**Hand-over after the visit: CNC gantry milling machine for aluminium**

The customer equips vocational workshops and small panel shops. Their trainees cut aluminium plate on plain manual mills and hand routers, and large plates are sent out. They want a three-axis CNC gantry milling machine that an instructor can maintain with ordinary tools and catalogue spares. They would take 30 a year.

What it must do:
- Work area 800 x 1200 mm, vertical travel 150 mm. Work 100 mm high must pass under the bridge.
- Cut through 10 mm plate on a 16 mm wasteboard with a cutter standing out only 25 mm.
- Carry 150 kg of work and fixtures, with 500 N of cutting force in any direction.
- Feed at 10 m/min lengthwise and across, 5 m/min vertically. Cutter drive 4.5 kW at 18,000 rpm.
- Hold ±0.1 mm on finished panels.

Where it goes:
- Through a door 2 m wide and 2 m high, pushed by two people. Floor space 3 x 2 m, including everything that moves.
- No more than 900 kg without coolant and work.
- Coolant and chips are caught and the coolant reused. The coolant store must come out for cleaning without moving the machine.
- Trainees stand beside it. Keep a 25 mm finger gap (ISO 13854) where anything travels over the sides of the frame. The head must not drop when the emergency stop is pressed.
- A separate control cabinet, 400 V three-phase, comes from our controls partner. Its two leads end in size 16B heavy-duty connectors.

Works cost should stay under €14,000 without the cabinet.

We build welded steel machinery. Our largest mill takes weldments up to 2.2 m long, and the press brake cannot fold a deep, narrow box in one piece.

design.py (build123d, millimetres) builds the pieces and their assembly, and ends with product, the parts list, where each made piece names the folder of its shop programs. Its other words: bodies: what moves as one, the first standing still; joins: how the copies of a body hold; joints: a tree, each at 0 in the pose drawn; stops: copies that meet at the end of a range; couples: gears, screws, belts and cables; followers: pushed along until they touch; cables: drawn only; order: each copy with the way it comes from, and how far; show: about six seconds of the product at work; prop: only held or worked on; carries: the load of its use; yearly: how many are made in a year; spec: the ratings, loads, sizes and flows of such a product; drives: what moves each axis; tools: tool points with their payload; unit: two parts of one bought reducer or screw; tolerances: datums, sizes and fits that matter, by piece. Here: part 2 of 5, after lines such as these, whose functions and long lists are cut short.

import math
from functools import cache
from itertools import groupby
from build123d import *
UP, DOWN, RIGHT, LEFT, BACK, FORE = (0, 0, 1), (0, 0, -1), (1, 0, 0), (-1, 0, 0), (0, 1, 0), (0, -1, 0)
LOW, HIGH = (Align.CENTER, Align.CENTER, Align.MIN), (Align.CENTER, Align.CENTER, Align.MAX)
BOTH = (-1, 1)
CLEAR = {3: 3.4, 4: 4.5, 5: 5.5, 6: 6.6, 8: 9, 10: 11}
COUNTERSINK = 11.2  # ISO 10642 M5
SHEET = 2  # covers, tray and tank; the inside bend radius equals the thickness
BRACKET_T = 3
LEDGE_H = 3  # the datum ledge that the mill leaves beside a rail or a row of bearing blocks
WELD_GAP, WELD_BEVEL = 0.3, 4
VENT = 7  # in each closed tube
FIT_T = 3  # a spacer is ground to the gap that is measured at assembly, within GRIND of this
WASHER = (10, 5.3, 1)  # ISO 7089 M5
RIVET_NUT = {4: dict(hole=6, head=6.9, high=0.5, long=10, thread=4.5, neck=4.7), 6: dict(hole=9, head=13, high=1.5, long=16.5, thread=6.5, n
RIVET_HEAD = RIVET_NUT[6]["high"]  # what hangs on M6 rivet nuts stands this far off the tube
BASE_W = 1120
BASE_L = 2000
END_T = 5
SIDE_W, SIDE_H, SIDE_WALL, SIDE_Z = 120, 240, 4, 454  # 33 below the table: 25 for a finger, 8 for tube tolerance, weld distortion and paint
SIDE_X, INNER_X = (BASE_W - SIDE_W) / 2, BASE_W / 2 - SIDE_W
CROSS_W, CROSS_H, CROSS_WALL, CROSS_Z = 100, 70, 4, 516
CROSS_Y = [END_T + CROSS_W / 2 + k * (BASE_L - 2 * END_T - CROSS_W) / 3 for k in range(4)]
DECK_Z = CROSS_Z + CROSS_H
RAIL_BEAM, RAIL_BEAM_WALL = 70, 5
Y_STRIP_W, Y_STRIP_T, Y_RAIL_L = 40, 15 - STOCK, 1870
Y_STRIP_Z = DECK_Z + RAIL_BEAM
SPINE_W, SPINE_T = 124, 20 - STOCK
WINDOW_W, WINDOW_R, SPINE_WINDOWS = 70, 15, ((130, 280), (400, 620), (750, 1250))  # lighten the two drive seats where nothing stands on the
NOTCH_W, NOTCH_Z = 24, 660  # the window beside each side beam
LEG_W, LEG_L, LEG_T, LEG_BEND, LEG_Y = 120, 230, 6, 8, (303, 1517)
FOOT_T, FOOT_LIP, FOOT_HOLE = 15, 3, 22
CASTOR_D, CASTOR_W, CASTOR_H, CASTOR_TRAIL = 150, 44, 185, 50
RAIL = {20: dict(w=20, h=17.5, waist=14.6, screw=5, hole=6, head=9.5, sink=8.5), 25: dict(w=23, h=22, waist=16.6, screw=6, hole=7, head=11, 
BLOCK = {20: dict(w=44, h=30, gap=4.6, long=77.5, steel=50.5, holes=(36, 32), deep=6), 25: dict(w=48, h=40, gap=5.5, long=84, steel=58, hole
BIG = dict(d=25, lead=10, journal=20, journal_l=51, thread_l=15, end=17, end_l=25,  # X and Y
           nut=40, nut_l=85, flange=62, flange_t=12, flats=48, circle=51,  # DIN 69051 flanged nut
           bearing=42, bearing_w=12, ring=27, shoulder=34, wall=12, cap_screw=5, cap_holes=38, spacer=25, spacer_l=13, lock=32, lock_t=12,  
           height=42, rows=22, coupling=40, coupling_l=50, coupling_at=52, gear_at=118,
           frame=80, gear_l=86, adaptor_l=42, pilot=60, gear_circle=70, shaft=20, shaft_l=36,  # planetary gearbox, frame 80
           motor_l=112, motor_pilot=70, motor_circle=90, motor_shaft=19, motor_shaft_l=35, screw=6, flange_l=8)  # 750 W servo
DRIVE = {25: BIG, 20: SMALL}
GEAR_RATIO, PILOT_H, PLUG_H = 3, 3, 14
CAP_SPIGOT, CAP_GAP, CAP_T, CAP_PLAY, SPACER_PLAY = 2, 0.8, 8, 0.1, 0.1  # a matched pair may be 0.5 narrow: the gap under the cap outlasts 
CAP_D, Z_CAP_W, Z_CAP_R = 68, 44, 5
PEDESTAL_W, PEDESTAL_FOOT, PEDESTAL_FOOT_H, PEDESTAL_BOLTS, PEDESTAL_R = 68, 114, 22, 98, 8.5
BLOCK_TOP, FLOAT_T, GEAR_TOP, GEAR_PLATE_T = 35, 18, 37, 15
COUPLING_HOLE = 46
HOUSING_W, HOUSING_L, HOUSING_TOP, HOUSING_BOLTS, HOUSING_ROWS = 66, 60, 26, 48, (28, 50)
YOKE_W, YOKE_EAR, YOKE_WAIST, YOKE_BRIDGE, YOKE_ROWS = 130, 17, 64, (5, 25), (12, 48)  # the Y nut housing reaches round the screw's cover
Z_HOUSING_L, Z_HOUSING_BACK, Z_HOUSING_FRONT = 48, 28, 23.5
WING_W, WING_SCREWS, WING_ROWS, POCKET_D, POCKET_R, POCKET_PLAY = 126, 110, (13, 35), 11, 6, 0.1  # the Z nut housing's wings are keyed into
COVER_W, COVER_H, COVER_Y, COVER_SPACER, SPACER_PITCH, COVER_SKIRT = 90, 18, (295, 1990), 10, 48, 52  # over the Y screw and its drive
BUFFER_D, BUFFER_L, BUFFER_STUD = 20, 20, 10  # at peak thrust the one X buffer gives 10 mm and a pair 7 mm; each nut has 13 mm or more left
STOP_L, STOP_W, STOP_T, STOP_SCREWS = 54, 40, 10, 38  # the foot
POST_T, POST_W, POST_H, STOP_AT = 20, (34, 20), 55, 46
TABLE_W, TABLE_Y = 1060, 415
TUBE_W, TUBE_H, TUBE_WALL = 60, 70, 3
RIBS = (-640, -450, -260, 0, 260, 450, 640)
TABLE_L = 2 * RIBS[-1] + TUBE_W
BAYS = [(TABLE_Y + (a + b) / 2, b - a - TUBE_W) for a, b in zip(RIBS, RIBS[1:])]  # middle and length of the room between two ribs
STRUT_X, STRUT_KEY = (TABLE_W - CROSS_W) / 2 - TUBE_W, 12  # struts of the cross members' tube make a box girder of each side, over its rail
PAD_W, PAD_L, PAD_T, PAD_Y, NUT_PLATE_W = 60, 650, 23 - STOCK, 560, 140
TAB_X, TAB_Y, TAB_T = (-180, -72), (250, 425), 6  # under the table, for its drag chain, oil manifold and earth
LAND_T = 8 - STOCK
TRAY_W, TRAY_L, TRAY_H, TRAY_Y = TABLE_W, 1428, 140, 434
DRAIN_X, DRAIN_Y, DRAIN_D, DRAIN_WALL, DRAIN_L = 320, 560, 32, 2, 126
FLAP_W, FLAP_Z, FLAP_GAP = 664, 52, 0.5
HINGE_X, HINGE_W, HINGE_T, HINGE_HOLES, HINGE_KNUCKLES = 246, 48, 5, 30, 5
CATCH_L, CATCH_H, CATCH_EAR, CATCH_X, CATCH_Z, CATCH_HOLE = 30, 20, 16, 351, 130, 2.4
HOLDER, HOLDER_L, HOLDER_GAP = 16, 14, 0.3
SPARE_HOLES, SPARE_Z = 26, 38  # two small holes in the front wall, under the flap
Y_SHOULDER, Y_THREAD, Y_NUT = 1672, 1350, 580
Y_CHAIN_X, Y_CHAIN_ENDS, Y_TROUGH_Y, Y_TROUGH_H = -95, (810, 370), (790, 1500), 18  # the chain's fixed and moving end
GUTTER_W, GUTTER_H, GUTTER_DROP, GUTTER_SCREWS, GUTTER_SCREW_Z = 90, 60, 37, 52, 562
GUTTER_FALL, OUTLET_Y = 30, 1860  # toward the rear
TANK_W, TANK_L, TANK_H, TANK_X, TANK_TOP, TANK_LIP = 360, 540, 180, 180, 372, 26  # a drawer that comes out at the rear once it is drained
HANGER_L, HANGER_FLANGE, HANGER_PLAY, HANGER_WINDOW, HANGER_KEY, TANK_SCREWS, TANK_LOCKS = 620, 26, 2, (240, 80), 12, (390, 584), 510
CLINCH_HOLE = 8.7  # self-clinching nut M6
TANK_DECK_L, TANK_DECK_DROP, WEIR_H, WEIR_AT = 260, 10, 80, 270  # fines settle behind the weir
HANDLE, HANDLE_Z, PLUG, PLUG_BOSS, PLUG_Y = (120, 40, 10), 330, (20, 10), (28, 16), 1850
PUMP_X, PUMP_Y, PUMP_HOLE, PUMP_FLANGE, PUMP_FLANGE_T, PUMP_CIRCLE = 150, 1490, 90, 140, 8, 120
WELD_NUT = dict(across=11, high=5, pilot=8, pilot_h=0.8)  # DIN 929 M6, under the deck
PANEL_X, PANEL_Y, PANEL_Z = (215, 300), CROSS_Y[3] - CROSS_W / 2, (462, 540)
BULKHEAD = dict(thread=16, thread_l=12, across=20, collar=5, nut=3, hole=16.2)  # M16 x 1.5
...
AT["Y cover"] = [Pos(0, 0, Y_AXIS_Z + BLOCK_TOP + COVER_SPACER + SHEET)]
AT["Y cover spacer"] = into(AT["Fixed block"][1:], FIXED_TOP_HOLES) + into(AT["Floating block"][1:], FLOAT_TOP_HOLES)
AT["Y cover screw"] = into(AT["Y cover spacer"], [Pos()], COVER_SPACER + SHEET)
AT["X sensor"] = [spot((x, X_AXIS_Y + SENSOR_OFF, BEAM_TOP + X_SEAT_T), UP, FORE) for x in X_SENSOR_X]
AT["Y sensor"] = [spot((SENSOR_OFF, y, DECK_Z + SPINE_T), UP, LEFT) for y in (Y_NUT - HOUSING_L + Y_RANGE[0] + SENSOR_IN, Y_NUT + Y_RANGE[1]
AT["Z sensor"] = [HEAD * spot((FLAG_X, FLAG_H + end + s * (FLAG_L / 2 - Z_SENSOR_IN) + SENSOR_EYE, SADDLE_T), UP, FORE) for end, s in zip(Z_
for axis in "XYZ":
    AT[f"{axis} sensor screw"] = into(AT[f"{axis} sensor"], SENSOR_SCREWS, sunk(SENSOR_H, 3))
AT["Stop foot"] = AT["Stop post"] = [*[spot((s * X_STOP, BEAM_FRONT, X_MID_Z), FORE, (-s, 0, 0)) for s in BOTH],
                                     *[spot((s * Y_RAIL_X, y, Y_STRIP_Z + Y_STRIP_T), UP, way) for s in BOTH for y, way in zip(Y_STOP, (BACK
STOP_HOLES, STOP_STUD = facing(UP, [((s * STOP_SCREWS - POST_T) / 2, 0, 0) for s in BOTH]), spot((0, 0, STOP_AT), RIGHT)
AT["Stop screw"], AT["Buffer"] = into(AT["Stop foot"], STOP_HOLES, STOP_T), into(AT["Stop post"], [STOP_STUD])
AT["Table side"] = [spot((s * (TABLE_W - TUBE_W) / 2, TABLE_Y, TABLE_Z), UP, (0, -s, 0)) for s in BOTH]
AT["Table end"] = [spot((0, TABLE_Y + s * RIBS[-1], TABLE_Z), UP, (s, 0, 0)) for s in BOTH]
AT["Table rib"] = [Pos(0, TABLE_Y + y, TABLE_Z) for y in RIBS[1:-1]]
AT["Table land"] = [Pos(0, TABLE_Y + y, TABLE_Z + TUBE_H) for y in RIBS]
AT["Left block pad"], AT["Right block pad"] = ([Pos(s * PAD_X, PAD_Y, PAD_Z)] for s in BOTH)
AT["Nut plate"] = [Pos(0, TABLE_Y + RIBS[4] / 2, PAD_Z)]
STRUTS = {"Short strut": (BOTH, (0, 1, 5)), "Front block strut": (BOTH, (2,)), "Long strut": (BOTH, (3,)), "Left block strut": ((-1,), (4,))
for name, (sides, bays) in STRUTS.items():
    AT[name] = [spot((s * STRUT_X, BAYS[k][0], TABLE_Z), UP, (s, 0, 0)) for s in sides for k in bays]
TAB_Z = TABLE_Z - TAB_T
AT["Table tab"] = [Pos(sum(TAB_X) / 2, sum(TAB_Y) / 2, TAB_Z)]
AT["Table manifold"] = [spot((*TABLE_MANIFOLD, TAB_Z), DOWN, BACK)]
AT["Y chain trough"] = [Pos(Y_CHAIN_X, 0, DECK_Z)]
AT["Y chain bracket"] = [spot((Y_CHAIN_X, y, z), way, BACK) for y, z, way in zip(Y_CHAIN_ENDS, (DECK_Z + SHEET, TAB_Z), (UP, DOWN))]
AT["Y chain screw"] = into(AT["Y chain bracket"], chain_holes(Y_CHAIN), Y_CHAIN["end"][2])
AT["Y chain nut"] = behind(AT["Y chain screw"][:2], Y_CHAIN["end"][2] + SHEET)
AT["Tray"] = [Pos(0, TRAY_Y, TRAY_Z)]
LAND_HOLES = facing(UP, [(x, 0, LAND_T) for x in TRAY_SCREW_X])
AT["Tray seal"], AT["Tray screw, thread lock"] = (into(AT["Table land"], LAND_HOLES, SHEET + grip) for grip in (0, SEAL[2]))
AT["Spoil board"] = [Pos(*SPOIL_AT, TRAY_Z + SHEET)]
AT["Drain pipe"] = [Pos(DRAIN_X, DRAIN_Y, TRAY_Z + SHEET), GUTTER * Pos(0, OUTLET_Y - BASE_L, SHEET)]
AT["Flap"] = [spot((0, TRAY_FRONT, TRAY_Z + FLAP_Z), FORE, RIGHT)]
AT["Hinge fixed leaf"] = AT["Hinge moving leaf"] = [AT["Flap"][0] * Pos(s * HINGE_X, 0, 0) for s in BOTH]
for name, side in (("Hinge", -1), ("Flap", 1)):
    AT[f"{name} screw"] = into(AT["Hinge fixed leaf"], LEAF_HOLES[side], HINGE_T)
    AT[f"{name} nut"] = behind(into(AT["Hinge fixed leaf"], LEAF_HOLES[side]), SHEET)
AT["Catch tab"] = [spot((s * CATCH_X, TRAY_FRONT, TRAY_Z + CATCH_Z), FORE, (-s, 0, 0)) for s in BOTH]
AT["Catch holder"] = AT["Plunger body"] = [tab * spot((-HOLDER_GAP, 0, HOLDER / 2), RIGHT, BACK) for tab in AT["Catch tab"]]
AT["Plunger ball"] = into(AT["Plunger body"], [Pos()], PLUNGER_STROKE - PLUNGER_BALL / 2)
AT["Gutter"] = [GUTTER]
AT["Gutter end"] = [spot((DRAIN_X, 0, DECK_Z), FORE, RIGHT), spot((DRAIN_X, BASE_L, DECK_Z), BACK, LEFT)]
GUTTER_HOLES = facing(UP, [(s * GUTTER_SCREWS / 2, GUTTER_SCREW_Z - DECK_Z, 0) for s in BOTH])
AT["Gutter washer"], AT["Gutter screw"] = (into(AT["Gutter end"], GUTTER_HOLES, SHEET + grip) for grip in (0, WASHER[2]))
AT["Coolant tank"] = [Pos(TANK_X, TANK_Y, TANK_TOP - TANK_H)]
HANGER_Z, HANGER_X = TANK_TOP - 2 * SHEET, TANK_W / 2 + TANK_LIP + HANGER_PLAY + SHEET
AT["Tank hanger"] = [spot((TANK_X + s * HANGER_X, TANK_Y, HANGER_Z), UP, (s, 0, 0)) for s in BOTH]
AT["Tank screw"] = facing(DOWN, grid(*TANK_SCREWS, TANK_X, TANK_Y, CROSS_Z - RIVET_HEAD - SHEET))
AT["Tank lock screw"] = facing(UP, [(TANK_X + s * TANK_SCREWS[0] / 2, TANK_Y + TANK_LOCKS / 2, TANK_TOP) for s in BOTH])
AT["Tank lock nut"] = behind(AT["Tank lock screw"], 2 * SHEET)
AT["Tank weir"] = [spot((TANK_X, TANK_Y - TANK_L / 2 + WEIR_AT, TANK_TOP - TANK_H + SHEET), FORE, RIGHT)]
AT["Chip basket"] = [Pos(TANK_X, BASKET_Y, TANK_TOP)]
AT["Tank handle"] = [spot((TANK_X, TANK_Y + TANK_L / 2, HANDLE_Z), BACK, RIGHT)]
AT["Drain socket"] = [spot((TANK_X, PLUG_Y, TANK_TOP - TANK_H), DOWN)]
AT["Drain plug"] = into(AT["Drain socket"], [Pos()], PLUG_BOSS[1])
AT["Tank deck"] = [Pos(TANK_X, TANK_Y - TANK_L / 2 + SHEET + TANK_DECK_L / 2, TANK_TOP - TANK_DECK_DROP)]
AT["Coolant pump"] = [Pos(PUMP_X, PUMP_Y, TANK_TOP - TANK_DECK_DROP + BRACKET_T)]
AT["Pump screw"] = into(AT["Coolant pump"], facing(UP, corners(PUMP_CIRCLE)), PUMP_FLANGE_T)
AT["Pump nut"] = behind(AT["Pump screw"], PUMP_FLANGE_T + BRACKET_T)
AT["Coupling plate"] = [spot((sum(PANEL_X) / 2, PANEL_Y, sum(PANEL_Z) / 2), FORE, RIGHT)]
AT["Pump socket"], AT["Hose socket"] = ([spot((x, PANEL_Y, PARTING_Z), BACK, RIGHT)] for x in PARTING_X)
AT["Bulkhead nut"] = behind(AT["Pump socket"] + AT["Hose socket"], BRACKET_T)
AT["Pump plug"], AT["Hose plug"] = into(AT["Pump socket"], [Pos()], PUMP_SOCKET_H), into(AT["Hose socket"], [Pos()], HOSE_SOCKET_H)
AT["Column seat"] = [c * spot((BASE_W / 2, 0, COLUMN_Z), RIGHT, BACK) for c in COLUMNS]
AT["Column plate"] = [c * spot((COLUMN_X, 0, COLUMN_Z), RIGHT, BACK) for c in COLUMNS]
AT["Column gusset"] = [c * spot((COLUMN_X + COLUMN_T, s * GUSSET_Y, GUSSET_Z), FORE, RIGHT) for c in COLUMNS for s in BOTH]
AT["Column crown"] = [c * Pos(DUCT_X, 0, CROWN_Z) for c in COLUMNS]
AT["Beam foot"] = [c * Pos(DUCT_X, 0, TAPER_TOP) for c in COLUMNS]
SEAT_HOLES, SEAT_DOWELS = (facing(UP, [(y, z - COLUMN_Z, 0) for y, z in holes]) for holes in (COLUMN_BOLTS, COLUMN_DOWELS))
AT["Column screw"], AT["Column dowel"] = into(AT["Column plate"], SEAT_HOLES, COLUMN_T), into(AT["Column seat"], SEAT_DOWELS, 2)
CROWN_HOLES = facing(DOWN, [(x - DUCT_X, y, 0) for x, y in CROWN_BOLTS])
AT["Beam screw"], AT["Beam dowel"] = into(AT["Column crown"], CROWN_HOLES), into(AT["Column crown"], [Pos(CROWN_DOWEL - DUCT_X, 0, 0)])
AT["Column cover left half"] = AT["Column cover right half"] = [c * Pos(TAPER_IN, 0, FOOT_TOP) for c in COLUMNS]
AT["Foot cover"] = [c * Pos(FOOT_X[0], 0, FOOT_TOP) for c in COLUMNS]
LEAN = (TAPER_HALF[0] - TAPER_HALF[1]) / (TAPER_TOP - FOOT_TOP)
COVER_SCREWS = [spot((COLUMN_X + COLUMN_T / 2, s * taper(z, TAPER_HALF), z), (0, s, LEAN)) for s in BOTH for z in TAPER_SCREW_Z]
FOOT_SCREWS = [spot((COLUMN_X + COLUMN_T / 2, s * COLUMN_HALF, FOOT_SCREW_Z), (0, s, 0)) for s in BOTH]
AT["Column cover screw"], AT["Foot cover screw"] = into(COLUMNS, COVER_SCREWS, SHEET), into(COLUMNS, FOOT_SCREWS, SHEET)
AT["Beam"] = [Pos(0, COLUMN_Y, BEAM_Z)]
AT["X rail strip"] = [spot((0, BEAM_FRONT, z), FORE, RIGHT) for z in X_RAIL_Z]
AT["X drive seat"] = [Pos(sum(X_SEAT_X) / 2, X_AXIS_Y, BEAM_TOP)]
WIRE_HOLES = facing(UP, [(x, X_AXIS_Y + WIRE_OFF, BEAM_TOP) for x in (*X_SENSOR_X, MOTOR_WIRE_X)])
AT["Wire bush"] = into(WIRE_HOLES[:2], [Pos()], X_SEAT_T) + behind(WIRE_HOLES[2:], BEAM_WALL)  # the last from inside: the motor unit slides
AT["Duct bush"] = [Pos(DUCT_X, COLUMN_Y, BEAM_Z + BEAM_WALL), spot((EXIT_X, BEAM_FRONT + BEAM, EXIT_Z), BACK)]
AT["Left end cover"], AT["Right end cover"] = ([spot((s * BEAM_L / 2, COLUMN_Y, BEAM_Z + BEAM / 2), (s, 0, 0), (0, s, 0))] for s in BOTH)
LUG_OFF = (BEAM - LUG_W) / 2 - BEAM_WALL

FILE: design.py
AT["End lug"] = [AT[f"{side} end cover"][0] * spot((0, s * LUG_OFF, 0), UP, BACK) for side in ("Left", "Right") for s in BOTH]
LUG_HOLES = facing(UP, [(0, s * LUG_SCREWS / 2, 0) for s in BOTH])
AT["End cover screw"] = into(AT["End lug"], LUG_HOLES, SHEET)
AT["Stop button body"] = AT["Stop button head"] = AT["Stop button nut"] = AT["Stop button contacts"] = [spot((-BEAM_L / 2 - SHEET, STOP_BUTTON_Y, X_MID_Z), LEFT, FORE)]
AT["Hood"] = [Pos(0, X_AXIS_Y, HOOD_Z)]
AT["Hood end"] = [spot((x, X_AXIS_Y, HOOD_Z), RIGHT, BACK) for x in (HOOD_X[0], HOOD_X[1] - SHEET)]
AT["Hood front"] = [spot((0, X_AXIS_Y - X_SEAT_W / 2, HOOD_Z), FORE, RIGHT)]
AT["Hood front screw"], AT["Hood screw"] = (facing((0, s, 0), [(x, X_AXIS_Y + s * (X_SEAT_W / 2 + SHEET), HOOD_SCREW_Z) for x in HOOD_SCREW_X]) for s in BOTH)
AT["Name plate"] = [Pos(0, BEAM_FRONT, X_MID_Z)]
AT["X label"] = [spot((s * X_LABEL_X, BEAM_FRONT, X_MID_Z), FORE, RIGHT) for s in BOTH]
AT["Chain trough"] = [Pos(0, TROUGH_Y, TROUGH_Z)]
AT["Trough screw"] = facing(BACK, [(x, BEAM_FRONT + BEAM + SHEET, TROUGH_SCREW_Z) for x in TROUGH_SCREW_X])
CHAIN_Z = TROUGH_Z + SHEET + CHAIN["axis"]
CARRIER_Z = CHAIN_Z + 2 * CHAIN_R + CHAIN["axis"]
AT["Chain bracket"] = [Pos(CHAIN_X, TROUGH_Y, TROUGH_Z + SHEET), spot((HEAD_X + sum(CARRIER_X) / 2, TROUGH_Y, CARRIER_Z), DOWN, RIGHT)]
AT["Chain screw"] = into(AT["Chain bracket"], chain_holes(CHAIN), CHAIN["end"][2])
AT["Chain nut"] = behind(AT["Chain screw"][:2], CHAIN["end"][2] + SHEET) + behind(AT["Chain screw"][2:], CHAIN["end"][2] + BRACKET_T)

AT["Saddle"] = [HEAD]
AT["Saddle pin"] = [HEAD * spot((s * X_BLOCK_X, X_RAIL_Z[1] - SADDLE_Z + (BLOCK[20]["w"] + DATUM_PIN) / 2, SADDLE_T), DOWN) for s in BOTH]
AT["Saddle arm"] = [Pos(HEAD_X, SADDLE_Y, ARM_Z)]
ARM_HOLES, ARM_DOWELS = (facing(FORE, [(x, 0, ARM_T / 2) for x in xs]) for xs in (ARM_SCREW_X, (-ARM_PINS / 2, ARM_PINS / 2)))
AT["Arm screw"], AT["Arm dowel"] = into(AT["Saddle arm"], ARM_HOLES, sunk(SADDLE_T, 8)), into(AT["Saddle arm"], ARM_DOWELS, -14)
AT["Top plate"] = [TOP]
AT["Top plate screw"] = into([TOP], facing(UP, [(x, -SADDLE_T / 2, -TOP_T) for x in TOP_SCREW_X]), sunk(TOP_T, 8))
TOP_DOWELS = facing(UP, [(s * TOP_PINS / 2, -SADDLE_T / 2, -TOP_T) for s in BOTH])
AT["Top dowel"] = into([TOP], TOP_DOWELS, -TOP_T)
AT["Top bush"] = [TOP * Pos(*TOP_WIRE[:2], 0)]
AT["Z buffer"] = into([TOP], facing(DOWN, [(s * TOP_BUFFER_X, -RISER_D - RISER_T / 2, -TOP_T) for s in BOTH]))
AT["Z stop bar"], AT["Z stop pad"] = [HEAD * Pos(0, Z_STOP_H / 2, SADDLE_T)], [HEAD * spot((0, Z_STOP_H, SADDLE_T + Z_STOP_T / 2), BACK, LEFT)]
Z_STOP_HOLES = facing(DOWN, [(s * Z_STOP_SCREWS / 2, 0, 0) for s in BOTH])
AT["Z stop screw"] = into(AT["Z stop bar"], Z_STOP_HOLES, sunk(SADDLE_T, 8))
SLIDE_MID = sum(SLIDE_H) / 2
AT["Left riser"], AT["Right riser"] = ([HEAD * Pos(s * (SLIDE_W - RISER_W) / 2, SLIDE_MID, RISER_D)] for s in BOTH)
AT["Z plate"] = [HEAD * Pos(0, SLIDE_MID, SLIDE_D)]
AT["Z plate screw"] = [HEAD * Pos(s * SLIDE_SCREW_X, h, SLIDE_D + sunk(SLIDE_T, 8)) for s in BOTH for h in SLIDE_SCREW_H]
AT["Z flag"] = [HEAD * spot((FLAG_X, FLAG_H, RISER_D), DOWN, BACK)]
FLAG_HOLES = facing(UP, [(s * FLAG_SCREWS / 2, 0, 0) for s in BOTH])
AT["Flag screw"] = into(AT["Z flag"], FLAG_HOLES, sunk(FLAG, 5))
AT["Spindle motor"] = AT["Spindle shaft"] = AT["Spindle nose"] = AT["Spindle fan cover"] = [SPINDLE]
AT["Collet nut"] = AT["Collet"] = [SPINDLE * Pos(0, 0, -ARBOR_END - COLLET_NUT_L)]
AT["Cutter"] = [AT["Collet"][0] * Pos(0, 0, -CUTTER_OUT)]
SPINDLE_HOLES = facing(BACK, [(x, SPINDLE_D / 2, h - SPINDLE_H) for x, h in SPINDLE_SCREWS])
AT["Spindle screw"] = into([SPINDLE], SPINDLE_HOLES, sunk(SLIDE_T, 8))
AT["Spindle pin"] = [HEAD * Pos((SPINDLE_W + DATUM_PIN) / 2, h, SLIDE_D) for h in SPINDLE_PINS]
AT["Coolant nozzle"] = [HEAD * Pos(NOZZLE_X, NOZZLE_H, SLIDE_D + SLIDE_T)]
NOZZLE_BALL = (0, -NOZZLE_BLOCK[1] / 2 - 10, NOZZLE_BLOCK[2] / 2)
NOZZLE_TIP = spot(NOZZLE_BALL, Vector(point(AT["Coolant nozzle"][0].inverse() * AT["Cutter"][0])) - Vector(NOZZLE_BALL))  # aimed at the cutter
NOZZLE_HOLES = facing(UP, [(s * 7, s * NOZZLE_SCREWS / 2, 0) for s in BOTH])
AT["Nozzle screw"] = into(AT["Coolant nozzle"], NOZZLE_HOLES, NOZZLE_BLOCK[2])
MAST_D, MAST_X = SLIDE_D + SLIDE_T + HOLD_T, (HOLD_W - MAST_W) / 2
AT["Chain post"] = [TOP * Pos(Z_CHAIN_X, 2 * (Z_CHAIN_R - Z_CHAIN["axis"]) - MAST_D, 0)]
AT["Post screw"] = into(AT["Chain post"], facing(UP, [(s * HOLD_SCREWS[0] / 2, -HOLD_SCREWS[1], 0) for s in BOTH]), HOLD_T)
AT["Chain mast"] = [HEAD * Pos(Z_CHAIN_X, 0, MAST_D - HOLD_T)]
AT["Mast screw"] = into(AT["Chain mast"], facing(UP, [(MAST_X, h, 0) for h in MAST_SCREW_H]), HOLD_T)
AT["Z chain bracket"] = [AT["Chain post"][0] * spot((0, 0, Z_CHAIN_ENDS[0] - Z_CHAIN["end"][0] / 2), BACK, UP), TOP * spot((Z_CHAIN_X, -MAST_D, Z_CHAIN_ENDS[1] - Z_CHAIN["end"][0] / 2), FORE, UP)]
AT["Z chain screw"] = into(AT["Z chain bracket"], chain_holes(Z_CHAIN), Z_CHAIN["end"][2])
AT["Left shroud ear"], AT["Right shroud ear"] = ([TOP * Pos(s * SADDLE_W / 2, 0, 0)] for s in BOTH)
AT["Ear screw"] = into([TOP], facing(UP, [(s * EAR_SCREW_X, y, 0) for s in BOTH for y in EAR_SCREW_Y]), EAR_T)
AT["Chain carrier"] = [TOP * Pos(sum(CARRIER_X) / 2, 0, 0)]
AT["Carrier screw, thread lock"] = into(AT["Chain carrier"], facing(UP, [(s * CARRIER_SCREWS[0] / 2, CARRIER_SCREWS[1], 0) for s in BOTH]), BRACKET_T)
AT["Oil manifold"] = [TOP * Pos(MANIFOLD_X, MANIFOLD_Y, 0)]
AT["Z manifold"] = [HEAD * spot((-SLIDE_W / 2, Z_MANIFOLD_H, Z_MANIFOLD_D), LEFT, BACK)]
AT["Manifold screw"] = into(AT["Oil manifold"] + AT["Table manifold"], manifold_holes(MANIFOLD_L), MANIFOLD)
AT["Z manifold screw"] = into(AT["Z manifold"], manifold_holes(Z_MANIFOLD_L), MANIFOLD)
HEAD_PORTS = facing(UP, [(x, 0, MANIFOLD) for x in HEAD_PORT_X])  # Z slide, left blocks, nut, feed, right blocks
TABLE_PORTS = [spot((x, s * MANIFOLD / 2, MANIFOLD / 2), (0, s, 0)) for s, xs in zip(BOTH, (TABLE_PORT_X[::2], TABLE_PORT_X)) for x in xs]  # left: two blocks; right: two blocks, nut, feed
Z_PORTS = [*facing(BACK, [(x, MANIFOLD / 2, MANIFOLD / 2) for x in Z_PORT_X]), spot((Z_MANIFOLD_L / 2, 0, MANIFOLD / 2), RIGHT)]  # lower left, nut, lower right, upper right, upper left; feed
AT["Head shroud"] = [Pos(HEAD.position)]
AT["Shroud lid"] = [Pos(HEAD.position) * Pos(0, 0, SHROUD_H - SHEET)]
AT["Z label"] = [HEAD * Pos(0, Z_LABEL_H, SHROUD_D)]
SADDLE_EDGE = [HEAD * spot((s * SADDLE_W / 2, h, SADDLE_T / 2), (s, 0, 0)) for s in BOTH for h in SHROUD_SCREW_H]
EAR_EDGE = [spot((HEAD_X + s * SADDLE_W / 2, SADDLE_Y + y, SADDLE_Z + h), (s, 0, 0)) for s in BOTH for y, h in SHROUD_EAR_SCREWS]
AT["Shroud washer"], AT["Shroud screw"] = (into(SADDLE_EDGE + EAR_EDGE, [Pos()], SHEET + grip) for grip in (0, WASHER[2]))
STRIKER_HOLES = [HEAD * spot((s * SADDLE_W / 2, X_MID_Z - SADDLE_Z, SADDLE_T / 2), (s, 0, 0)) for s in BOTH]
AT["Striker bolt"] = into(STRIKER_HOLES, [Pos()], X_STOP - BUFFER_L - X_END - SADDLE_W / 2 - STRIKER_HEAD)
AT["Striker nut"] = STRIKER_HOLES

AT["Terminal box"] = [BOX]
AT["Box screw"] = into([BOX], facing(UP, grid(*BOX_SCREWS)), SHEET)
AT["Box lid"] = [BOX * spot((0, 0, BOX_D + GASKET_T - GASKET_SQUEEZE + SHEET), DOWN, RIGHT)]
AT["Lid gasket"] = into(AT["Box lid"], [Pos()], SHEET)
LID_HOLES = [spot((x, y, BOX_D - LID_SCREW_DROP), (0, y, 0)) for x, y, _ in grid(LID_SCREWS, BOX_H)]
AT["Lid nut"], AT["Lid screw"] = into([BOX], LID_HOLES), into([BOX], LID_HOLES, SHEET + LID_PLAY)
AT["Power socket"], AT["Signal socket"] = ([BOX * spot((BOX_L / 2, 0, z), RIGHT, UP)] for z in reversed(SOCKET_AT))
AT["Socket screw"] = into(AT["Power socket"] + AT["Signal socket"], facing(UP, grid(*SOCKET_SCREWS)), SOCKET_FLANGE)
AT["Cable entry plate"] = [BOX * spot((ENTRY_AT[0], -BOX_H / 2, ENTRY_AT[1]), FORE, RIGHT)]
ENTRY_HOLES = {name: ((k % 7 - 3) * ENTRY_PITCH[0], (k // 7 - 1) * ENTRY_PITCH[1]) for k, name in enumerate(LEADS) if name not in GLAND_X}
AT["Entry screw"] = into(AT["Cable entry plate"], facing(UP, grid(*ENTRY_SCREWS)), ENTRY[2])
AT["Box nut"] = behind(AT["Socket screw"], SOCKET_FLANGE + SHEET) + behind(AT["Entry screw"], ENTRY[2] + SHEET)
AT["Screen gland"] = [BOX * spot((x, -BOX_H / 2, SOCKET_AT[1]), FORE, RIGHT) for x in GLAND_X.values()]
AT["Gland nut"] = behind(AT["Screen gland"], SHEET)
AT["Earth bar"] = [BOX * Pos(*EARTH_BAR_AT, SHEET)]

BAR_HOLES = facing(UP, [(0, s * EARTH_BAR_STUDS / 2, 0) for s in BOTH])
BAR_WAYS = {name: (k - (len(EARTH_WAYS) - 1) / 2) * EARTH_BAR_PITCH for k, name in enumerate(EARTH_WAYS)}
AT["Bar stud"], AT["Bar lock washer"], AT["Bar nut"] = (into(AT["Earth bar"], BAR_HOLES, grip) for grip in (-SHEET, EARTH_BAR_END[1], EARTH_BAR_END[1] + EARTH_WASHER[2]))
AT["Sensor board"] = [BOX * Pos(*BOARD_AT, SHEET + STANDOFF_H)]
BOARD_HOLES = facing(UP, [(k * BOARD_SCREWS[0] / 2, s * BOARD_SCREWS[1] / 2, 0) for k in (-1, 0, 1) for s in BOTH])
AT["Standoff"], AT["Board screw"] = into(AT["Sensor board"], BOARD_HOLES, -STANDOFF_H - SHEET), into(AT["Sensor board"], BOARD_HOLES, BOARD_T)
EARTH_STUDS = {**{name: BOX * spot((x, BOX_EARTH_Y, 0), UP, BACK) for name, x in BOX_EARTH_X.items()}, "lid": AT["Box lid"][0] * spot((BOX_EARTH_X["to lid"], -BOX_EARTH_Y, 0), UP, FORE)}
EARTH_PADS = {"head": TOP * spot((*HEAD_EARTH, 0), UP, BACK), "base": Pos(*BASE_EARTH, DECK_Z + SPINE_T), "to table": spot((*SPINE_EARTH, DECK_Z + SPINE_T), UP, BACK),
              "table": spot((*TABLE_EARTH, TAB_Z), DOWN, BACK), "beam": spot((BEAM_EARTH_X, BEAM_FRONT + BEAM, EXIT_Z), BACK, RIGHT)}  # each on bare metal
EARTHS = [*EARTH_STUDS, *EARTH_PADS]
AT["Earth stud"] = list(EARTH_STUDS.values())
AT["Earth lug"] = [*into(AT["Earth stud"], [Pos()], SHEET + EARTH_NUT_H), *EARTH_PADS.values()]
AT["Earth lock washer"] = into(AT["Earth lug"], [Pos()], EARTH_LUG[1])
AT["Earth nut"] = into(AT["Earth stud"], [Pos()], SHEET) + into(AT["Earth lock washer"][:len(EARTH_STUDS)], [Pos()], EARTH_WASHER[2])
AT["Earth screw"] = into(AT["Earth lock washer"][len(EARTH_STUDS):], [Pos()], EARTH_WASHER[2])
AT["Oil pump"] = [spot((BASE_W / 2 + RIVET_HEAD, OILER_Y, OILER_Z), RIGHT, BACK)]
OILER_HOLES = facing(UP, [(s * OILER_SCREWS / 2, OILER[1] / 2 - 20, 0) for s in BOTH])
AT["Oil pump screw"] = into(AT["Oil pump"], OILER_HOLES, OILER_T)
AT["Rivet nut"] = into(AT["Tank screw"] + AT["Box screw"], [Pos()], -SHEET - RIVET_HEAD) + into(AT["Oil pump"], OILER_HOLES, -RIVET_HEAD)


def mates(piece, *names, copy=0):
    """The places of other pieces' copies, in the coordinates of this piece."""
    return seen_from(AT[piece][copy], [p for name in names for p in (AT[name] if isinstance(name, str) else name)])


def level(holes, z, way=UP):
    """The same holes, begun on the face at height z."""
    return facing(way, [(h.position.X, h.position.Y, z) for h in holes])


def shifted(holes, by):
    return [h * Pos(0, 0, by) for h in holes]


# ================================================================ base: a weldment of sawn tube, flat bar and laser-cut plate
@cache
def make_left_side_beam():
    with BuildPart() as beam:
        with BuildSketch(Plane.XZ.offset(-END_T)):
            add(tube_section(SIDE_W, SIDE_H, SIDE_WALL))
        extrude(amount=2 * END_T - BASE_L)
        drill([spot((0, BASE_L / 2, 0), DOWN)], VENT, 2 * SIDE_WALL)
    return beam.part


@cache
def make_right_side_beam():
    with BuildPart() as beam:
        add(make_left_side_beam())
        drill(mates("Right side beam", "Box screw", "Oil pump screw"), RIVET_NUT[6]["hole"], 3 * SIDE_WALL)  # for rivet nuts
    return beam.part


def cross_member(side):
    """Its two vents also clear the gutter's screws, where it lies against an end plate."""
    with BuildPart() as member:
        with BuildSketch(Plane.YZ):
            add(tube_section(CROSS_W, CROSS_H, CROSS_WALL))
        extrude(amount=INNER_X, both=True)
        drill(facing((0, side, 0), [(DRAIN_X + s * GUTTER_SCREWS / 2, side * CROSS_W / 2, GUTTER_SCREW_Z - CROSS_Z) for s in BOTH]), VENT, 2 * CROSS_WALL)
    return member.part


@cache
def make_cross_member():
    return cross_member(-1)


@cache
def make_tank_cross_member():
    off = (CROSS_Y[3] - CROSS_Y[2] - TANK_SCREWS[1]) / 2
    with BuildPart() as member:
        add(cross_member(1))
        drill(facing(DOWN, grid(TANK_SCREWS[0], 2 * off, TANK_X)), RIVET_NUT[6]["hole"], 2 * CROSS_WALL)  # two rows, so that one piece serves both ends of the tank
    return member.part


@cache
def make_rail_beam():
    with BuildPart() as beam:
        with BuildSketch(Plane.XZ):
            add(tube_section(RAIL_BEAM, RAIL_BEAM, RAIL_BEAM_WALL))
        extrude(amount=BASE_L / 2 - END_T, both=True)
        drill([spot((0, 0, 0), DOWN)], VENT, 2 * RAIL_BEAM_WALL)
    return beam.part


@cache
def make_y_rail_strip():
    with BuildPart() as strip:
        Box(Y_STRIP_W, BASE_L - 2 * END_T, Y_STRIP_T, align=LOW)
        with Locations((Y_STRIP_W / 2, 0, Y_STRIP_T)):  # the rail lies against this ledge
            Box((Y_STRIP_W - RAIL[25]["w"]) / 2, Y_RAIL_L, LEDGE_H, align=(Align.MAX, Align.CENTER, Align.MIN))
        drill(mates("Y rail strip", AT["Y rail screw"][:len(rail_holes(Y_RAIL_L))], AT["Stop screw"][4:8]), 6)
    return strip.part


@cache
def make_spine():
    with BuildPart() as spine:
        with BuildSketch():
            Rectangle(SPINE_W, BASE_L - 2 * END_T)
            with Locations((0, -BASE_L / 2)):
                add(windows(SPINE_WINDOWS), rotation=90, mode=Mode.SUBTRACT)
        extrude(amount=SPINE_T)
        with Locations((-SPINE_W / 2, 0, SPINE_T)):  # this ledge lines up the two bearing blocks and the gearbox bracket
            Box((SPINE_W - PEDESTAL_FOOT) / 2, BASE_L - 2 * END_T, LEDGE_H, align=(Align.MIN, Align.CENTER, Align.MIN))
        drill(mates("Spine", "Y seat screw"), 8)
        drill(level(mates("Spine", "Y seat dowel"), SPINE_T), 6)  # H7
        drill(mates("Spine", [EARTH_PADS["base"], EARTH_PADS["to table"]]), 5)
        tap(level(mates("Spine", "Y sensor screw"), SPINE_T), 3, 7)
    return spine.part


@cache
def make_end_plate():
    rail_top, window = Y_STRIP_Z + Y_STRIP_T, INNER_X - NOTCH_W
    half = [(INNER_X, CROSS_Z), (INNER_X, SIDE_Z), (BASE_W / 2, SIDE_Z), (BASE_W / 2, SIDE_Z + SIDE_H), (INNER_X, SIDE_Z + SIDE_H), (INNER_X, NOTCH_Z),
            (window, NOTCH_Z), (window, rail_top), (INNER_X - RAIL_BEAM, rail_top), (INNER_X - RAIL_BEAM, DECK_Z), (SPINE_W / 2, DECK_Z), (SPINE_W / 2, DECK_Z + SPINE_T)]
    with BuildPart() as plate:
        with BuildSketch() as outline:
            Polygon(*mirrored([(x, z - SIDE_Z) for x, z in half]), align=None)
            fillet(outline.vertices(), 3)
        extrude(amount=END_T)
        drill(mates("End plate", AT["Gutter screw"][:2]), 5)
    return plate.part


@cache
def make_leg():
    w, length = LEG_W / 2, LEG_L / 2
    with BuildPart() as leg:
        extrude(bent_section([(-w, -length), (w, -length), (w, length), (-w, length)], LEG_T, LEG_BEND), amount=SIDE_Z - CASTOR_H)
    return leg.part


@cache
def make_foot_plate():
    with BuildPart() as plate:
        with BuildSketch() as outline:
            with Locations((LEG_W / 2 - LEG_T, 0)):
                Rectangle(LEG_W - LEG_T + FOOT_LIP, LEG_L - 2 * LEG_T, align=(Align.MAX, Align.CENTER))
            fillet(outline.vertices().group_by(Axis.X)[-1], LEG_BEND + 1)
            Circle(FOOT_HOLE / 2, mode=Mode.SUBTRACT)  # on site, before the machine mills, a levelling mount M20 goes here in place of the castor
        extrude(amount=FOOT_T)
        drill(FOOT_HOLES, 10)
    return plate.part


@cache
def make_column_seat():
    step, top = SEAT_Z - COLUMN_Z, SIDE_Z + SIDE_H - COLUMN_Z
    with BuildPart() as seat:
        with BuildSketch():
            Polygon(*mirrored([(SEAT_NECK, 0), (SEAT_NECK, step), (SEAT_HALF, step), (SEAT_HALF, top)]), align=None)
        extrude(amount=SEAT_T)
        drill(SEAT_HOLES, 10)
        drill(SEAT_DOWELS, 8)  # H7
    return seat.part


# ================================================================ parts of the screw drives
def pedestal(top, z0, z1, rows):
    """A block that stands on a seat, with a bolt through each foot in each row."""
    seat = -BIG["height"]
    shoulder = [(PEDESTAL_W / 2, seat + PEDESTAL_FOOT_H), (PEDESTAL_W / 2, top)]
    with BuildPart() as block:
        with BuildSketch(Plane.XY.offset(z0)) as outline:
            Polygon(*mirrored([(PEDESTAL_FOOT / 2, seat), (PEDESTAL_FOOT / 2, seat + PEDESTAL_FOOT_H), *shoulder]), align=None)
            fillet(near(outline, mirrored(shoulder[:1])), PEDESTAL_R)
            chamfer(near(outline, mirrored(shoulder[1:])), 5)
        extrude(amount=z1 - z0)
        drill(on_seat(*rows), CLEAR[8])
    return block.part


def bearing_seat(block, size):
    s = DRIVE[size]
    rod(s["bearing"], CAP_SPIGOT, -2 * s["bearing_w"], Mode.SUBTRACT)  # H7, for the pair of angular-contact bearings
    Hole(s["shoulder"] / 2)
    lead_in(block, s["bearing"], CAP_SPIGOT)
    tap(cap_holes(size), s["cap_screw"], 12)


@cache
def make_fixed_block():
    with BuildPart() as block:
        add(pedestal(BLOCK_TOP, fixed_back(25), CAP_SPIGOT, FIXED_ROWS))
        bearing_seat(block, 25)
        drill(on_seat(FIXED_MID), 6)  # H7, for the pins that take the thrust
        tap(FIXED_TOP_HOLES, 5, 10)  # on Y, for the cover
    return block.part


@cache
def make_floating_block():
    with BuildPart() as block:
        add(pedestal(BLOCK_TOP, 0, FLOAT_T, [FLOAT_T / 2]))
        Hole(BIG["bearing"] / 2)  # H7: the outer ring slides as the screw grows
        lead_in(block, BIG["bearing"], 0)
        tap(FLOAT_TOP_HOLES, 5, 10)  # on Y, for the cover
    return block.part


@cache
def make_gearbox_bracket():
    with BuildPart() as bracket:
        add(pedestal(GEAR_TOP, 0, GEAR_PLATE_T, [GEAR_PLATE_T / 2]))
        rod(BIG["pilot"], 0, PILOT_H + 1, Mode.SUBTRACT)  # H7, for the gearbox's pilot
        Hole(COUPLING_HOLE / 2)
        lead_in(bracket, BIG["pilot"], 0)
        drill(corners(BIG["gear_circle"]), CLEAR[BIG["screw"]])
    return bracket.part


def cap_spigot(cap, size):
    s = DRIVE[size]
    rod(s["bearing"] - CAP_PLAY, 0, CAP_SPIGOT + CAP_GAP)  # bears on the outer ring; the flange stays clear of the block
    lead_in(cap, s["bearing"] - CAP_PLAY, 0)
    Hole(s["shoulder"] / 2)
    drill(cap_holes(size), CLEAR[s["cap_screw"]])


@cache
def make_bearing_cap():
    with BuildPart() as cap:
        rod(CAP_D, CAP_SPIGOT + CAP_GAP, CAP_T)
        cap_spigot(cap, 25)
        with Locations(*level(cap_holes(25), CAP_T)):  # flush screws leave the nut its overrun
            CounterSinkHole(CLEAR[5] / 2, COUNTERSINK / 2, counter_sink_angle=90)
    return cap.part


@cache
def make_z_bearing_cap():
    with BuildPart() as cap:
        with BuildSketch(Plane.XY.offset(CAP_SPIGOT + CAP_GAP)):
            RectangleRounded(Z_CAP_W, Z_CAP_W, Z_CAP_R)
        extrude(amount=CAP_T - CAP_SPIGOT - CAP_GAP)
        cap_spigot(cap, 20)
    return cap.part


def spacer(size):
    """The sleeve between the inner rings and the lock nut."""
    s = DRIVE[size]
    with BuildPart() as sleeve:
        rod(s["spacer"], 0, -s["spacer_l"])
        Hole((s["journal"] + SPACER_PLAY) / 2)
    return sleeve.part


@cache
def make_bearing_spacer():
    return spacer(25)


@cache
def make_z_bearing_spacer():
    return spacer(20)


@cache
def make_z_fixed_block():
    with BuildPart() as block:
        with BuildSketch(Plane.XY.offset(CAP_SPIGOT)):
            with Locations((0, Z_BLOCK_TOP)):
                Rectangle(HOUSING_W, Z_BLOCK_TOP + Z_BLOCK_FOOT, align=(Align.CENTER, Align.MAX))
        extrude(amount=fixed_back(20) - CAP_SPIGOT)
        bearing_seat(block, 20)
        tap(Z_BLOCK_HOLES, 8, 16)
        drill(Z_BLOCK_DOWELS, 6, 9)  # H7
    return block.part


def fitted_spacer(name, w, length, screws):
    with BuildPart() as shim:
        with BuildSketch():
            RectangleRounded(w, length, 2)
        extrude(amount=FIT_T)
        drill(level(mates(name, screws), FIT_T), CLEAR[8])
    return shim.part


@cache
def make_y_fitted_spacer():
    """Between the yoke and the table: it sets the nut on the screw's axis."""
    return fitted_spacer("Y fitted spacer", YOKE_W, HOUSING_L, "Y housing screw")

@cache
def make_z_fitted_spacer():
    """Under the fixed block: it sets the bearings on the nut's axis."""
    with BuildPart() as shim:
        add(fitted_spacer("Z fitted spacer", HOUSING_W, CAP_SPIGOT - fixed_back(20), "Z fixed block screw"))
        drill(level(mates("Z fitted spacer", "Z block dowel"), FIT_T), CLEAR[6])
    return shim.part


def nut_housing(size, half, length):
    """A block of this half outline, bored and tapped for a flanged ball nut."""
    with BuildPart() as housing:
        with BuildSketch():
            Polygon(*mirrored(half), align=None)
        extrude(amount=length)
        Hole(DRIVE[size]["nut"] / 2)  # H7, for the nut's g6 body
        lead_in(housing, DRIVE[size]["nut"], 0)
        tap(nut_holes(size), 6, 16)
    return housing.part


@cache
def make_x_nut_housing():
    with BuildPart() as housing:
        add(nut_housing(25, [(HOUSING_W / 2, -HOUSING_UNDER), (HOUSING_W / 2, HOUSING_TOP)], HOUSING_L))
        tap(HOUSING_HOLES["X"], 8, 13)
    return housing.part


@cache
def make_y_nut_housing():
    waist, w, ear, (under, over) = YOKE_WAIST / 2, YOKE_W / 2, YOKE_W / 2 - YOKE_EAR, YOKE_BRIDGE
    with BuildPart() as housing:
        add(nut_housing(25, [(waist, -HOUSING_UNDER), (waist, under), (w, under), (w, YOKE_TOP), (ear, YOKE_TOP), (ear, over)], HOUSING_L))
        tap(HOUSING_HOLES["Y"], 8, 17)
    return housing.part


@cache
def make_z_nut_housing():
    w, wing = HOUSING_W / 2, WING_W / 2
    with BuildPart() as housing:
        add(nut_housing(20, [(w, -Z_HOUSING_BACK), (w, WING_Y), (wing, WING_Y), (wing, Z_HOUSING_FRONT)], Z_HOUSING_L))
        counterbore(HOUSING_HOLES["Z"], 6)
    return housing.part


@cache
def make_y_cover():
    w, guard = COVER_W / 2, (Y_SHOULDER, Y_SHOULDER + BIG["gear_at"])
    with BuildPart() as cover:
        with BuildSketch(Plane.XZ.offset(-COVER_Y[0])):
            add(bent_section([(w, -COVER_SKIRT), (w, 0), (-w, 0), (-w, -COVER_SKIRT)]))
        extrude(amount=COVER_Y[0] - COVER_Y[1])
        for a, b in ((COVER_Y[0], guard[0]), (guard[1], COVER_Y[1])):  # its skirts are deep only beside the coupling
            with Locations((0, (a + b) / 2, -COVER_H)):
                Box(COVER_W, b - a, COVER_SKIRT, align=HIGH, mode=Mode.SUBTRACT)
        drill(mates("Y cover", "Y cover screw"), CLEAR[6], 2 * SHEET)
    return cover.part


@cache
def make_y_chain_trough():
    w = -Y_CHAIN_X - SPINE_W / 2
    with BuildPart() as trough:
        with BuildSketch(Plane.XZ.offset(-Y_TROUGH_Y[0])):
            add(bent_section([(-w, Y_TROUGH_H), (-w, 0), (w, 0), (w, Y_TROUGH_H)]))
        extrude(amount=Y_TROUGH_Y[0] - Y_TROUGH_Y[1])
        drill(level(mates("Y chain trough", AT["Y chain screw"][:2]), 0), CLEAR[4], 2 * SHEET)
    return trough.part


@cache
def make_stop_foot():
    with BuildPart() as foot:
        with Locations((-POST_T / 2, 0, 0)):
            Box(STOP_L, STOP_W, STOP_T, align=LOW)
        drill(STOP_HOLES, CLEAR[6])
    return foot.part


@cache
def make_stop_post():
    with BuildPart() as post:
        with BuildSketch(Plane.YZ):
            Polygon(*mirrored([(POST_W[0] / 2, STOP_T), (POST_W[1] / 2, POST_H)]), align=None)
        extrude(amount=-POST_T)
        drill([STOP_STUD], 6)
    return post.part


# ================================================================ table and tray
def table_tube(length, mitred, threads=()):
    """A tube along x; a mitred one is longest at +y."""
    with BuildPart() as tube:
        with BuildSketch(Plane.YZ):
            add(tube_section(TUBE_W, TUBE_H, TUBE_WALL))
        extrude(amount=length / 2, both=True)
        for s in BOTH if mitred else ():
            split(bisect_by=Plane((s * (length - TUBE_W) / 2, 0, 0), z_dir=(-s, 1, 0)))
        drill([spot((DRAIN_X, 0, 0), DOWN)], VENT, 2 * TUBE_WALL)  # a rib's vent lies over the gutter
        if threads:
            drill(threads, 6, 2 * TUBE_WALL)  # M6, tapped in line with the land
    return tube.part


@cache
def make_table_side():
    return table_tube(TABLE_L, True)


@cache
def make_table_end():
    return table_tube(TABLE_W, True, level(LAND_HOLES, TUBE_H))


@cache
def make_table_rib():
    return table_tube(TABLE_W - 2 * TUBE_W, False, level(LAND_HOLES, TUBE_H))


@cache
def make_table_land():
    with BuildPart() as land:
        Box(TABLE_W, TUBE_W, LAND_T, align=LOW)
        drill(LAND_HOLES, 6)
    return land.part


def block_pad(name, screws):
    with BuildPart() as pad:
        Box(PAD_W, PAD_L, PAD_T, align=LOW)
        drill(level(mates(name, screws), 0, DOWN), CLEAR[6])
    return pad.part


@cache
def make_left_block_pad():
    return block_pad("Left block pad", AT["Y block screw"][:8])


@cache
def make_right_block_pad():
    return block_pad("Right block pad", AT["Y block screw"][8:])


@cache
def make_nut_plate():
    with BuildPart() as plate:
        Box(NUT_PLATE_W, RIBS[4] + TUBE_W, PAD_T, align=LOW)
        counterbore(level(mates("Nut plate", "Y housing screw"), PAD_T), 8)
    return plate.part


def table_strut(name, block=None):
    """A tube from rib to rib. Over a block, the screws and their key go in through its top."""
    with BuildPart() as strut:
        with BuildSketch(Plane.XZ):
            add(tube_section(CROSS_W, CROSS_H, CROSS_WALL))
        extrude(amount=BAYS[STRUTS[name][1][0]][1] / 2, both=True)
        if block is None:
            drill([spot((0, 0, 0), DOWN)], VENT, 2 * CROSS_WALL)
        else:
            screws = mates(name, AT["Y block screw"][4 * block:4 * block + 4])
            drill(level(screws, 0, DOWN), CLEAR[6], 2 * CROSS_WALL)  # in line with the pad
            drill(level(screws, CROSS_H), STRUT_KEY, 2 * CROSS_WALL)
    return strut.part


@cache
def make_short_strut():
    return table_strut("Short strut")


@cache
def make_long_strut():
    return table_strut("Long strut")


@cache
def make_front_block_strut():
    return table_strut("Front block strut", 0)


@cache
def make_left_block_strut():
    return table_strut("Left block strut", 1)


@cache
def make_right_block_strut():
    return table_strut("Right block strut", 3)


@cache
def make_table_tab():
    with BuildPart() as tab:
        with BuildSketch():
            RectangleRounded(TAB_X[1] - TAB_X[0], TAB_Y[1] - TAB_Y[0], 5)
        extrude(amount=TAB_T)
        drill(mates("Table tab", AT["Y chain screw"][2:]), 4)
        drill(mates("Table tab", AT["Manifold screw"][2:], [EARTH_PADS["table"]]), 5)
    return tab.part


@cache
def make_tray():
    with BuildPart() as tray:
        add(pan(TRAY_W, TRAY_L, TRAY_H))
        with Locations((0, -TRAY_L / 2, FLAP_Z - FLAP_GAP)):  # the opening that the flap shuts
            Box(FLAP_W + 2 * FLAP_GAP, 4 * SHEET, TRAY_H, align=LOW, mode=Mode.SUBTRACT)
        drill(mates("Tray", "Tray seal"), CLEAR[6], 2 * SHEET)
        drill(mates("Tray", "Hinge screw"), CLEAR[5], 2 * HINGE_T)
        drill(facing(FORE, [(s * SPARE_HOLES / 2, -TRAY_L / 2, SPARE_Z) for s in BOTH]), CLEAR[3], 2 * SHEET)
        drill(mates("Tray", AT["Drain pipe"][:1]), DRAIN_D + 0.2, 2 * SHEET)  # the pipe is welded flush with the floor
    return tray.part


@cache
def make_flap():
    with BuildPart() as flap:
        Box(FLAP_W, TRAY_H - FLAP_Z, SHEET, align=(Align.CENTER, Align.MIN, Align.MAX))
        drill(mates("Flap", "Flap screw"), CLEAR[5], 2 * HINGE_T)
    return flap.part


@cache
def make_catch_tab():
    with BuildPart() as tab:
        with BuildSketch(Plane.XZ):
            add(bent_section([(0, CATCH_EAR), (0, 0), (CATCH_L, 0)]))
        extrude(amount=CATCH_H / 2, both=True)
        drill([spot((0, 0, HOLDER / 2), LEFT)], CATCH_HOLE, 2 * SHEET)  # the plunger's ball drops in here
    return tab.part


@cache
def make_catch_holder():
    with BuildPart() as holder:
        Box(HOLDER, HOLDER, HOLDER_L, align=HIGH)
        Hole(5 / 2)  # M5
    return holder.part


@cache
def make_drain_pipe():
    with BuildPart() as pipe:
        rod(DRAIN_D, 0, -DRAIN_L)
        Hole(DRAIN_D / 2 - DRAIN_WALL)
    return pipe.part


# ================================================================ coolant return: the drain runs along a gutter that empties through a chip basket into the tank
@cache
def make_gutter():
    w = GUTTER_W / 2
    with BuildPart() as gutter:
        with BuildSketch(Plane.XZ.offset(-GUTTER_H)):
            add(bent_section([(-w, GUTTER_H), (-w, 0), (w, 0), (w, GUTTER_H)]))
        extrude(amount=BASE_L + 2 * GUTTER_H)
        for end in mates("Gutter", "Gutter end"):  # its ends stand upright
            split(bisect_by=Plane(end), keep=Keep.BOTTOM)
        drill(mates("Gutter", AT["Drain pipe"][1:]), DRAIN_D + 0.2, 2 * SHEET)
    return gutter.part


@cache
def make_gutter_end():
    with BuildPart() as end:
        with Locations((0, -GUTTER_DROP, 0)):
            Box(GUTTER_W, GUTTER_H + GUTTER_FALL + GUTTER_DROP, SHEET, align=(Align.CENTER, Align.MIN, Align.MIN))
        fillet(end.edges().filter_by(Axis.Z), 2)
        drill(GUTTER_HOLES, CLEAR[6])
    return end.part


@cache
def make_coolant_tank():
    rim = TANK_H - 2 * SHEET
    with BuildPart() as tank:
        add(pan(TANK_W, TANK_L, rim))
        for s in BOTH:  # the two lips that it slides on
            with Locations(spot((s * (TANK_W / 2 - SHEET), 0, rim), (s, 0, 0), UP)):
                add(flange(TANK_L - 4 * SHEET, TANK_LIP + SHEET))
        drill(mates("Coolant tank", "Tank lock screw"), CLEAR[8], 2 * SHEET)
        drill(mates("Coolant tank", "Drain socket"), PLUG[0], 2 * SHEET)
    return tank.part


@cache
def make_tank_hanger():
    h, x = CROSS_Z - RIVET_HEAD - HANGER_Z, TANK_SCREWS[0] / 2 - HANGER_X
    with BuildPart() as hanger:
        with BuildSketch(Plane.XZ):
            add(bent_section([(-HANGER_FLANGE, 0), (0, 0), (0, h), (-HANGER_FLANGE, h)]))
        extrude(amount=HANGER_L / 2, both=True)
        with BuildSketch(Plane.YZ):
            with Locations(*[(s * TANK_L / 4, h / 2) for s in BOTH]):
                RectangleRounded(*HANGER_WINDOW, WINDOW_R)
        extrude(amount=-SHEET, mode=Mode.SUBTRACT)
        for pitch, z, d in ((TANK_SCREWS[1], h, CLEAR[6] + 0.4), (TANK_SCREWS[1], 0, HANGER_KEY), (TANK_LOCKS, 0, CLINCH_HOLE)):  # its screws, the way to them, and the lock nut
            drill([(x, s * pitch / 2, z) for s in BOTH], d, 2 * SHEET)
    return hanger.part


@cache
def make_tank_weir():
    with BuildPart() as weir:
        with BuildSketch() as outline:
            Rectangle(TANK_W - 2 * SHEET, WEIR_H, align=(Align.CENTER, Align.MIN))
            chamfer(outline.vertices().group_by(Axis.Y)[0], 5)  # the pump's bay drains through these corners
        extrude(amount=SHEET)
    return weir.part

@cache
def make_tank_deck():
    with BuildPart() as deck:
        Box(TANK_W - 2 * SHEET, TANK_DECK_L, BRACKET_T, align=LOW)
        chamfer(deck.edges().filter_by(Axis.Z), 3)
        drill(mates("Tank deck", "Coolant pump"), PUMP_HOLE)
        drill(mates("Tank deck", "Pump screw"), WELD_NUT["pilot"])
    return deck.part


@cache
def make_coupling_plate():
    with BuildPart() as plate:
        with BuildSketch():
            RectangleRounded(PANEL_X[1] - PANEL_X[0], PANEL_Z[1] - PANEL_Z[0], 5)
        extrude(amount=BRACKET_T)
        drill(mates("Coupling plate", "Bulkhead nut"), BULKHEAD["hole"])
    return plate.part


# ================================================================ columns and their covers
@cache
def make_column_plate():
    shoulder = FOOT_TOP - SHEET
    half = [(COLUMN_HALF, COLUMN_Z), (COLUMN_HALF, shoulder), (taper(shoulder, TAPER_HALF), shoulder), (taper(CROWN_Z, TAPER_HALF), CROWN_Z)]
    with BuildPart() as plate:
        with BuildSketch() as outline:
            Polygon(*mirrored([(y, z - COLUMN_Z) for y, z in half]), align=None)
            chamfer(near(outline, mirrored([(COLUMN_HALF, shoulder - COLUMN_Z)])), 3)
        extrude(amount=COLUMN_T)
        drill(SEAT_HOLES, CLEAR[10])
        drill(SEAT_DOWELS, 8)  # H7
        tap(mates("Column plate", into(COLUMNS[:1], COVER_SCREWS + FOOT_SCREWS)), 5, 10)
    return plate.part


@cache
def make_column_gusset():
    reach, knee, top = GUSSET_X - COLUMN_X - COLUMN_T, FOOT_TOP - GUSSET_Z, CROWN_Z - GUSSET_Z
    with BuildPart() as gusset:
        with BuildSketch():
            Polygon((0, 0), (GUSSET_TOE, 0), (reach, knee), (reach, top), (0, top), align=None)
        extrude(amount=GUSSET_T / 2, both=True)
    return gusset.part


def bridge_pad(ends, half, t):
    """One of the two plates that meet between a column and the beam."""
    with BuildPart() as pad:
        with BuildSketch():
            with Locations((sum(ends) / 2 - DUCT_X, 0)):
                RectangleRounded(ends[1] - ends[0], 2 * half, 3)
            Circle(DUCT_D / 2 + 3, mode=Mode.SUBTRACT)  # the cables bear on the beam's bush only
        extrude(amount=t)
        drill([(CROWN_DOWEL - DUCT_X, 0, 0)], 6)  # H7
    return pad.part


@cache
def make_column_crown():
    with BuildPart() as crown:
        add(bridge_pad(CROWN_X, CROWN_HALF, CROWN_T))
        drill(CROWN_HOLES, CLEAR[8])
    return crown.part


@cache
def make_beam_foot():
    with BuildPart() as foot:
        add(bridge_pad(BEAM_FOOT_X, BEAM_FOOT_HALF, BEAM_FOOT_T))
        drill(CROWN_HOLES, 8)
    return foot.part


@cache
def make_column_cover_right_half():
    """The cover is too deep for the brake in one: two halves, butt-welded and dressed."""
    low, high = FOOT_TOP + 0.5, TAPER_TOP - 1
    with BuildPart() as form:  # the room inside it
        with BuildSketch(Plane.YZ):
            Polygon((0, low - FOOT_TOP), *[(taper(z, TAPER_HALF), z - FOOT_TOP) for z in (low, high)], (0, high - FOOT_TOP), align=None)
        extrude(amount=TAPER_X[0] - TAPER_IN, dir=RIGHT)
        split(bisect_by=Plane((TAPER_X[0] - TAPER_IN, 0, 0), z_dir=TAPER_NORMAL), keep=Keep.BOTTOM)
        fillet([e for e in form.edges() if min(e.center().X, e.center().Y) > 1 and abs(e.tangent_at().Z) > 0.5], SHEET)
    with BuildPart() as cover:
        add(Solid.thicken(Shell([f for f in form.faces() if min(f.center().X, f.center().Y) > 1 and abs(f.normal_at().Z) < 0.9]), SHEET))
        screws = mates("Column cover right half", AT["Column cover screw"][2:4])
        drill(screws, CLEAR[6], 2 * SHEET)
        drill([Pos(TAPER_SPARE[0], -LEAN * TAPER_SPARE[1], TAPER_SPARE[1]) * screws[1]], SPARE_D, 2 * SHEET)
    return cover.part


@cache
def make_column_cover_left_half():
    with BuildPart() as cover:
        add(make_column_cover_right_half())
        mirror(about=Plane.XZ, mode=Mode.REPLACE)
    return cover.part


@cache
def make_foot_cover():
    long, half, h = FOOT_X[1] - FOOT_X[0] - 2 * SHEET, COLUMN_HALF - SHEET, FOOT_TOP - FOOT_Z
    with BuildPart() as cover:
        Box(long, 2 * half, SHEET, align=(Align.MIN, Align.CENTER, Align.MAX))
        Box(2 * (FOOT_NOTCH - FOOT_X[0]), 2 * TAPER_HALF[0] + 2, 4 * SHEET, mode=Mode.SUBTRACT)
        with Locations(spot((long, 0, 0), DOWN, RIGHT)):
            add(flange(2 * half, h, SHEET - 0.5))
        for s in BOTH:
            with Locations(spot((long / 2, s * half, 0), DOWN, (0, s, 0))):
                add(flange(long, h))
            with Locations((long, s * (COLUMN_HALF + SHEET / 2), -2 * SHEET)):  # laps the corner, which is welded and dressed
                Box(2 * SHEET, SHEET, h - 2 * SHEET, align=(Align.MIN, Align.CENTER, Align.MAX))
        drill(mates("Foot cover", AT["Foot cover screw"][:2]), CLEAR[6], 2 * SHEET)
    return cover.part


# ================================================================ beam, hood and cable trough
@cache
def make_beam():
    through = 2 * BEAM_WALL
    with BuildPart() as beam:
        with BuildSketch(Plane.YZ):
            add(tube_section(BEAM, BEAM, BEAM_WALL, BEAM_R))
        extrude(amount=BEAM_L / 2, both=True)
        drill(level(mates("Beam", "Beam screw"), 0, DOWN), 8, through)  # M8, tapped in line with the feet
        drill([spot((DUCT_X, 0, 0), DOWN), spot((EXIT_X, BEAM / 2, EXIT_Z - BEAM_Z), BACK)], DUCT_D, through)
        drill(mates("Beam", WIRE_HOLES), WIRE_D, through)
        drill(shifted(mates("Beam", AT["Stop screw"][:4]), -STOP_T), 6, through)
        drill(mates("Beam", "Trough screw", [EARTH_PADS["beam"]]), 5, through)
    return beam.part


@cache
def make_x_rail_strip():
    with BuildPart() as strip:
        with Locations((0, -RAIL[20]["w"] / 2 - X_LEDGE_W, 0)):
            Box(X_STRIP_L, X_STRIP_W, X_STRIP_T, align=(Align.CENTER, Align.MIN, Align.MIN))
            Box(X_STRIP_L, X_LEDGE_W, X_STRIP_T + LEDGE_H, align=(Align.CENTER, Align.MIN, Align.MIN))  # the rail lies on this ledge
        drill([(x, 0, 0) for x in (X_STRIP_SPARE, *[X_RAIL_MID + x for x in rail_holes(X_RAIL_L)])], RAIL[20]["screw"])
    return strip.part


def x_seat_blank():
    with BuildPart() as blank:
        with BuildSketch():
            Rectangle(X_SEAT_X[1] - X_SEAT_X[0], X_SEAT_W)
            with Locations((-sum(X_SEAT_X) / 2, 0)):
                add(windows(X_SEAT_WINDOWS), mode=Mode.SUBTRACT)
        extrude(amount=X_SEAT_T)
    return blank.part


@cache
def make_x_drive_seat():
    with BuildPart() as seat:
        add(x_seat_blank())
        chamfer([e for e in seat.edges().filter_by(Axis.X).group_by(Axis.Z)[0] if abs(e.center().Y) > WINDOW_W / 2 + 1], WELD_BEVEL)  # the welds lie in here, clear of the hood
        with Locations((0, -X_SEAT_W / 2, X_SEAT_T)):  # this ledge lines up the two bearing blocks and the gearbox bracket
            Box(X_SEAT_X[1] - X_SEAT_X[0], (X_SEAT_W - PEDESTAL_FOOT) / 2, LEDGE_H, align=(Align.CENTER, Align.MIN, Align.MIN))
        drill(mates("X drive seat", "X seat screw"), 8)
        drill(level(mates("X drive seat", "X seat dowel"), X_SEAT_T), 6)  # H7
        drill(mates("X drive seat", WIRE_HOLES), WIRE_D)
        tap(level(mates("X drive seat", "X sensor screw"), X_SEAT_T), 3, 7)
        tap(shifted(mates("X drive seat", "Hood screw", "Hood front screw"), -SHEET), 5, 10)
    return seat.part


@cache
def make_end_lug():
    with BuildPart() as lug:
        Box(LUG_W, LUG_L, LUG_T, align=HIGH)
        chamfer(lug.edges().filter_by(Axis.Z), LUG_CORNER)
        drill(LUG_HOLES, 5)
    return lug.part


@cache
def make_right_end_cover():
    with BuildPart() as cover:
        with BuildSketch():
            RectangleRounded(BEAM, BEAM - 1, END_COVER_R)
        extrude(amount=SHEET)
        drill(grid(LUG_SCREWS, 2 * LUG_OFF), CLEAR[6])
    return cover.part
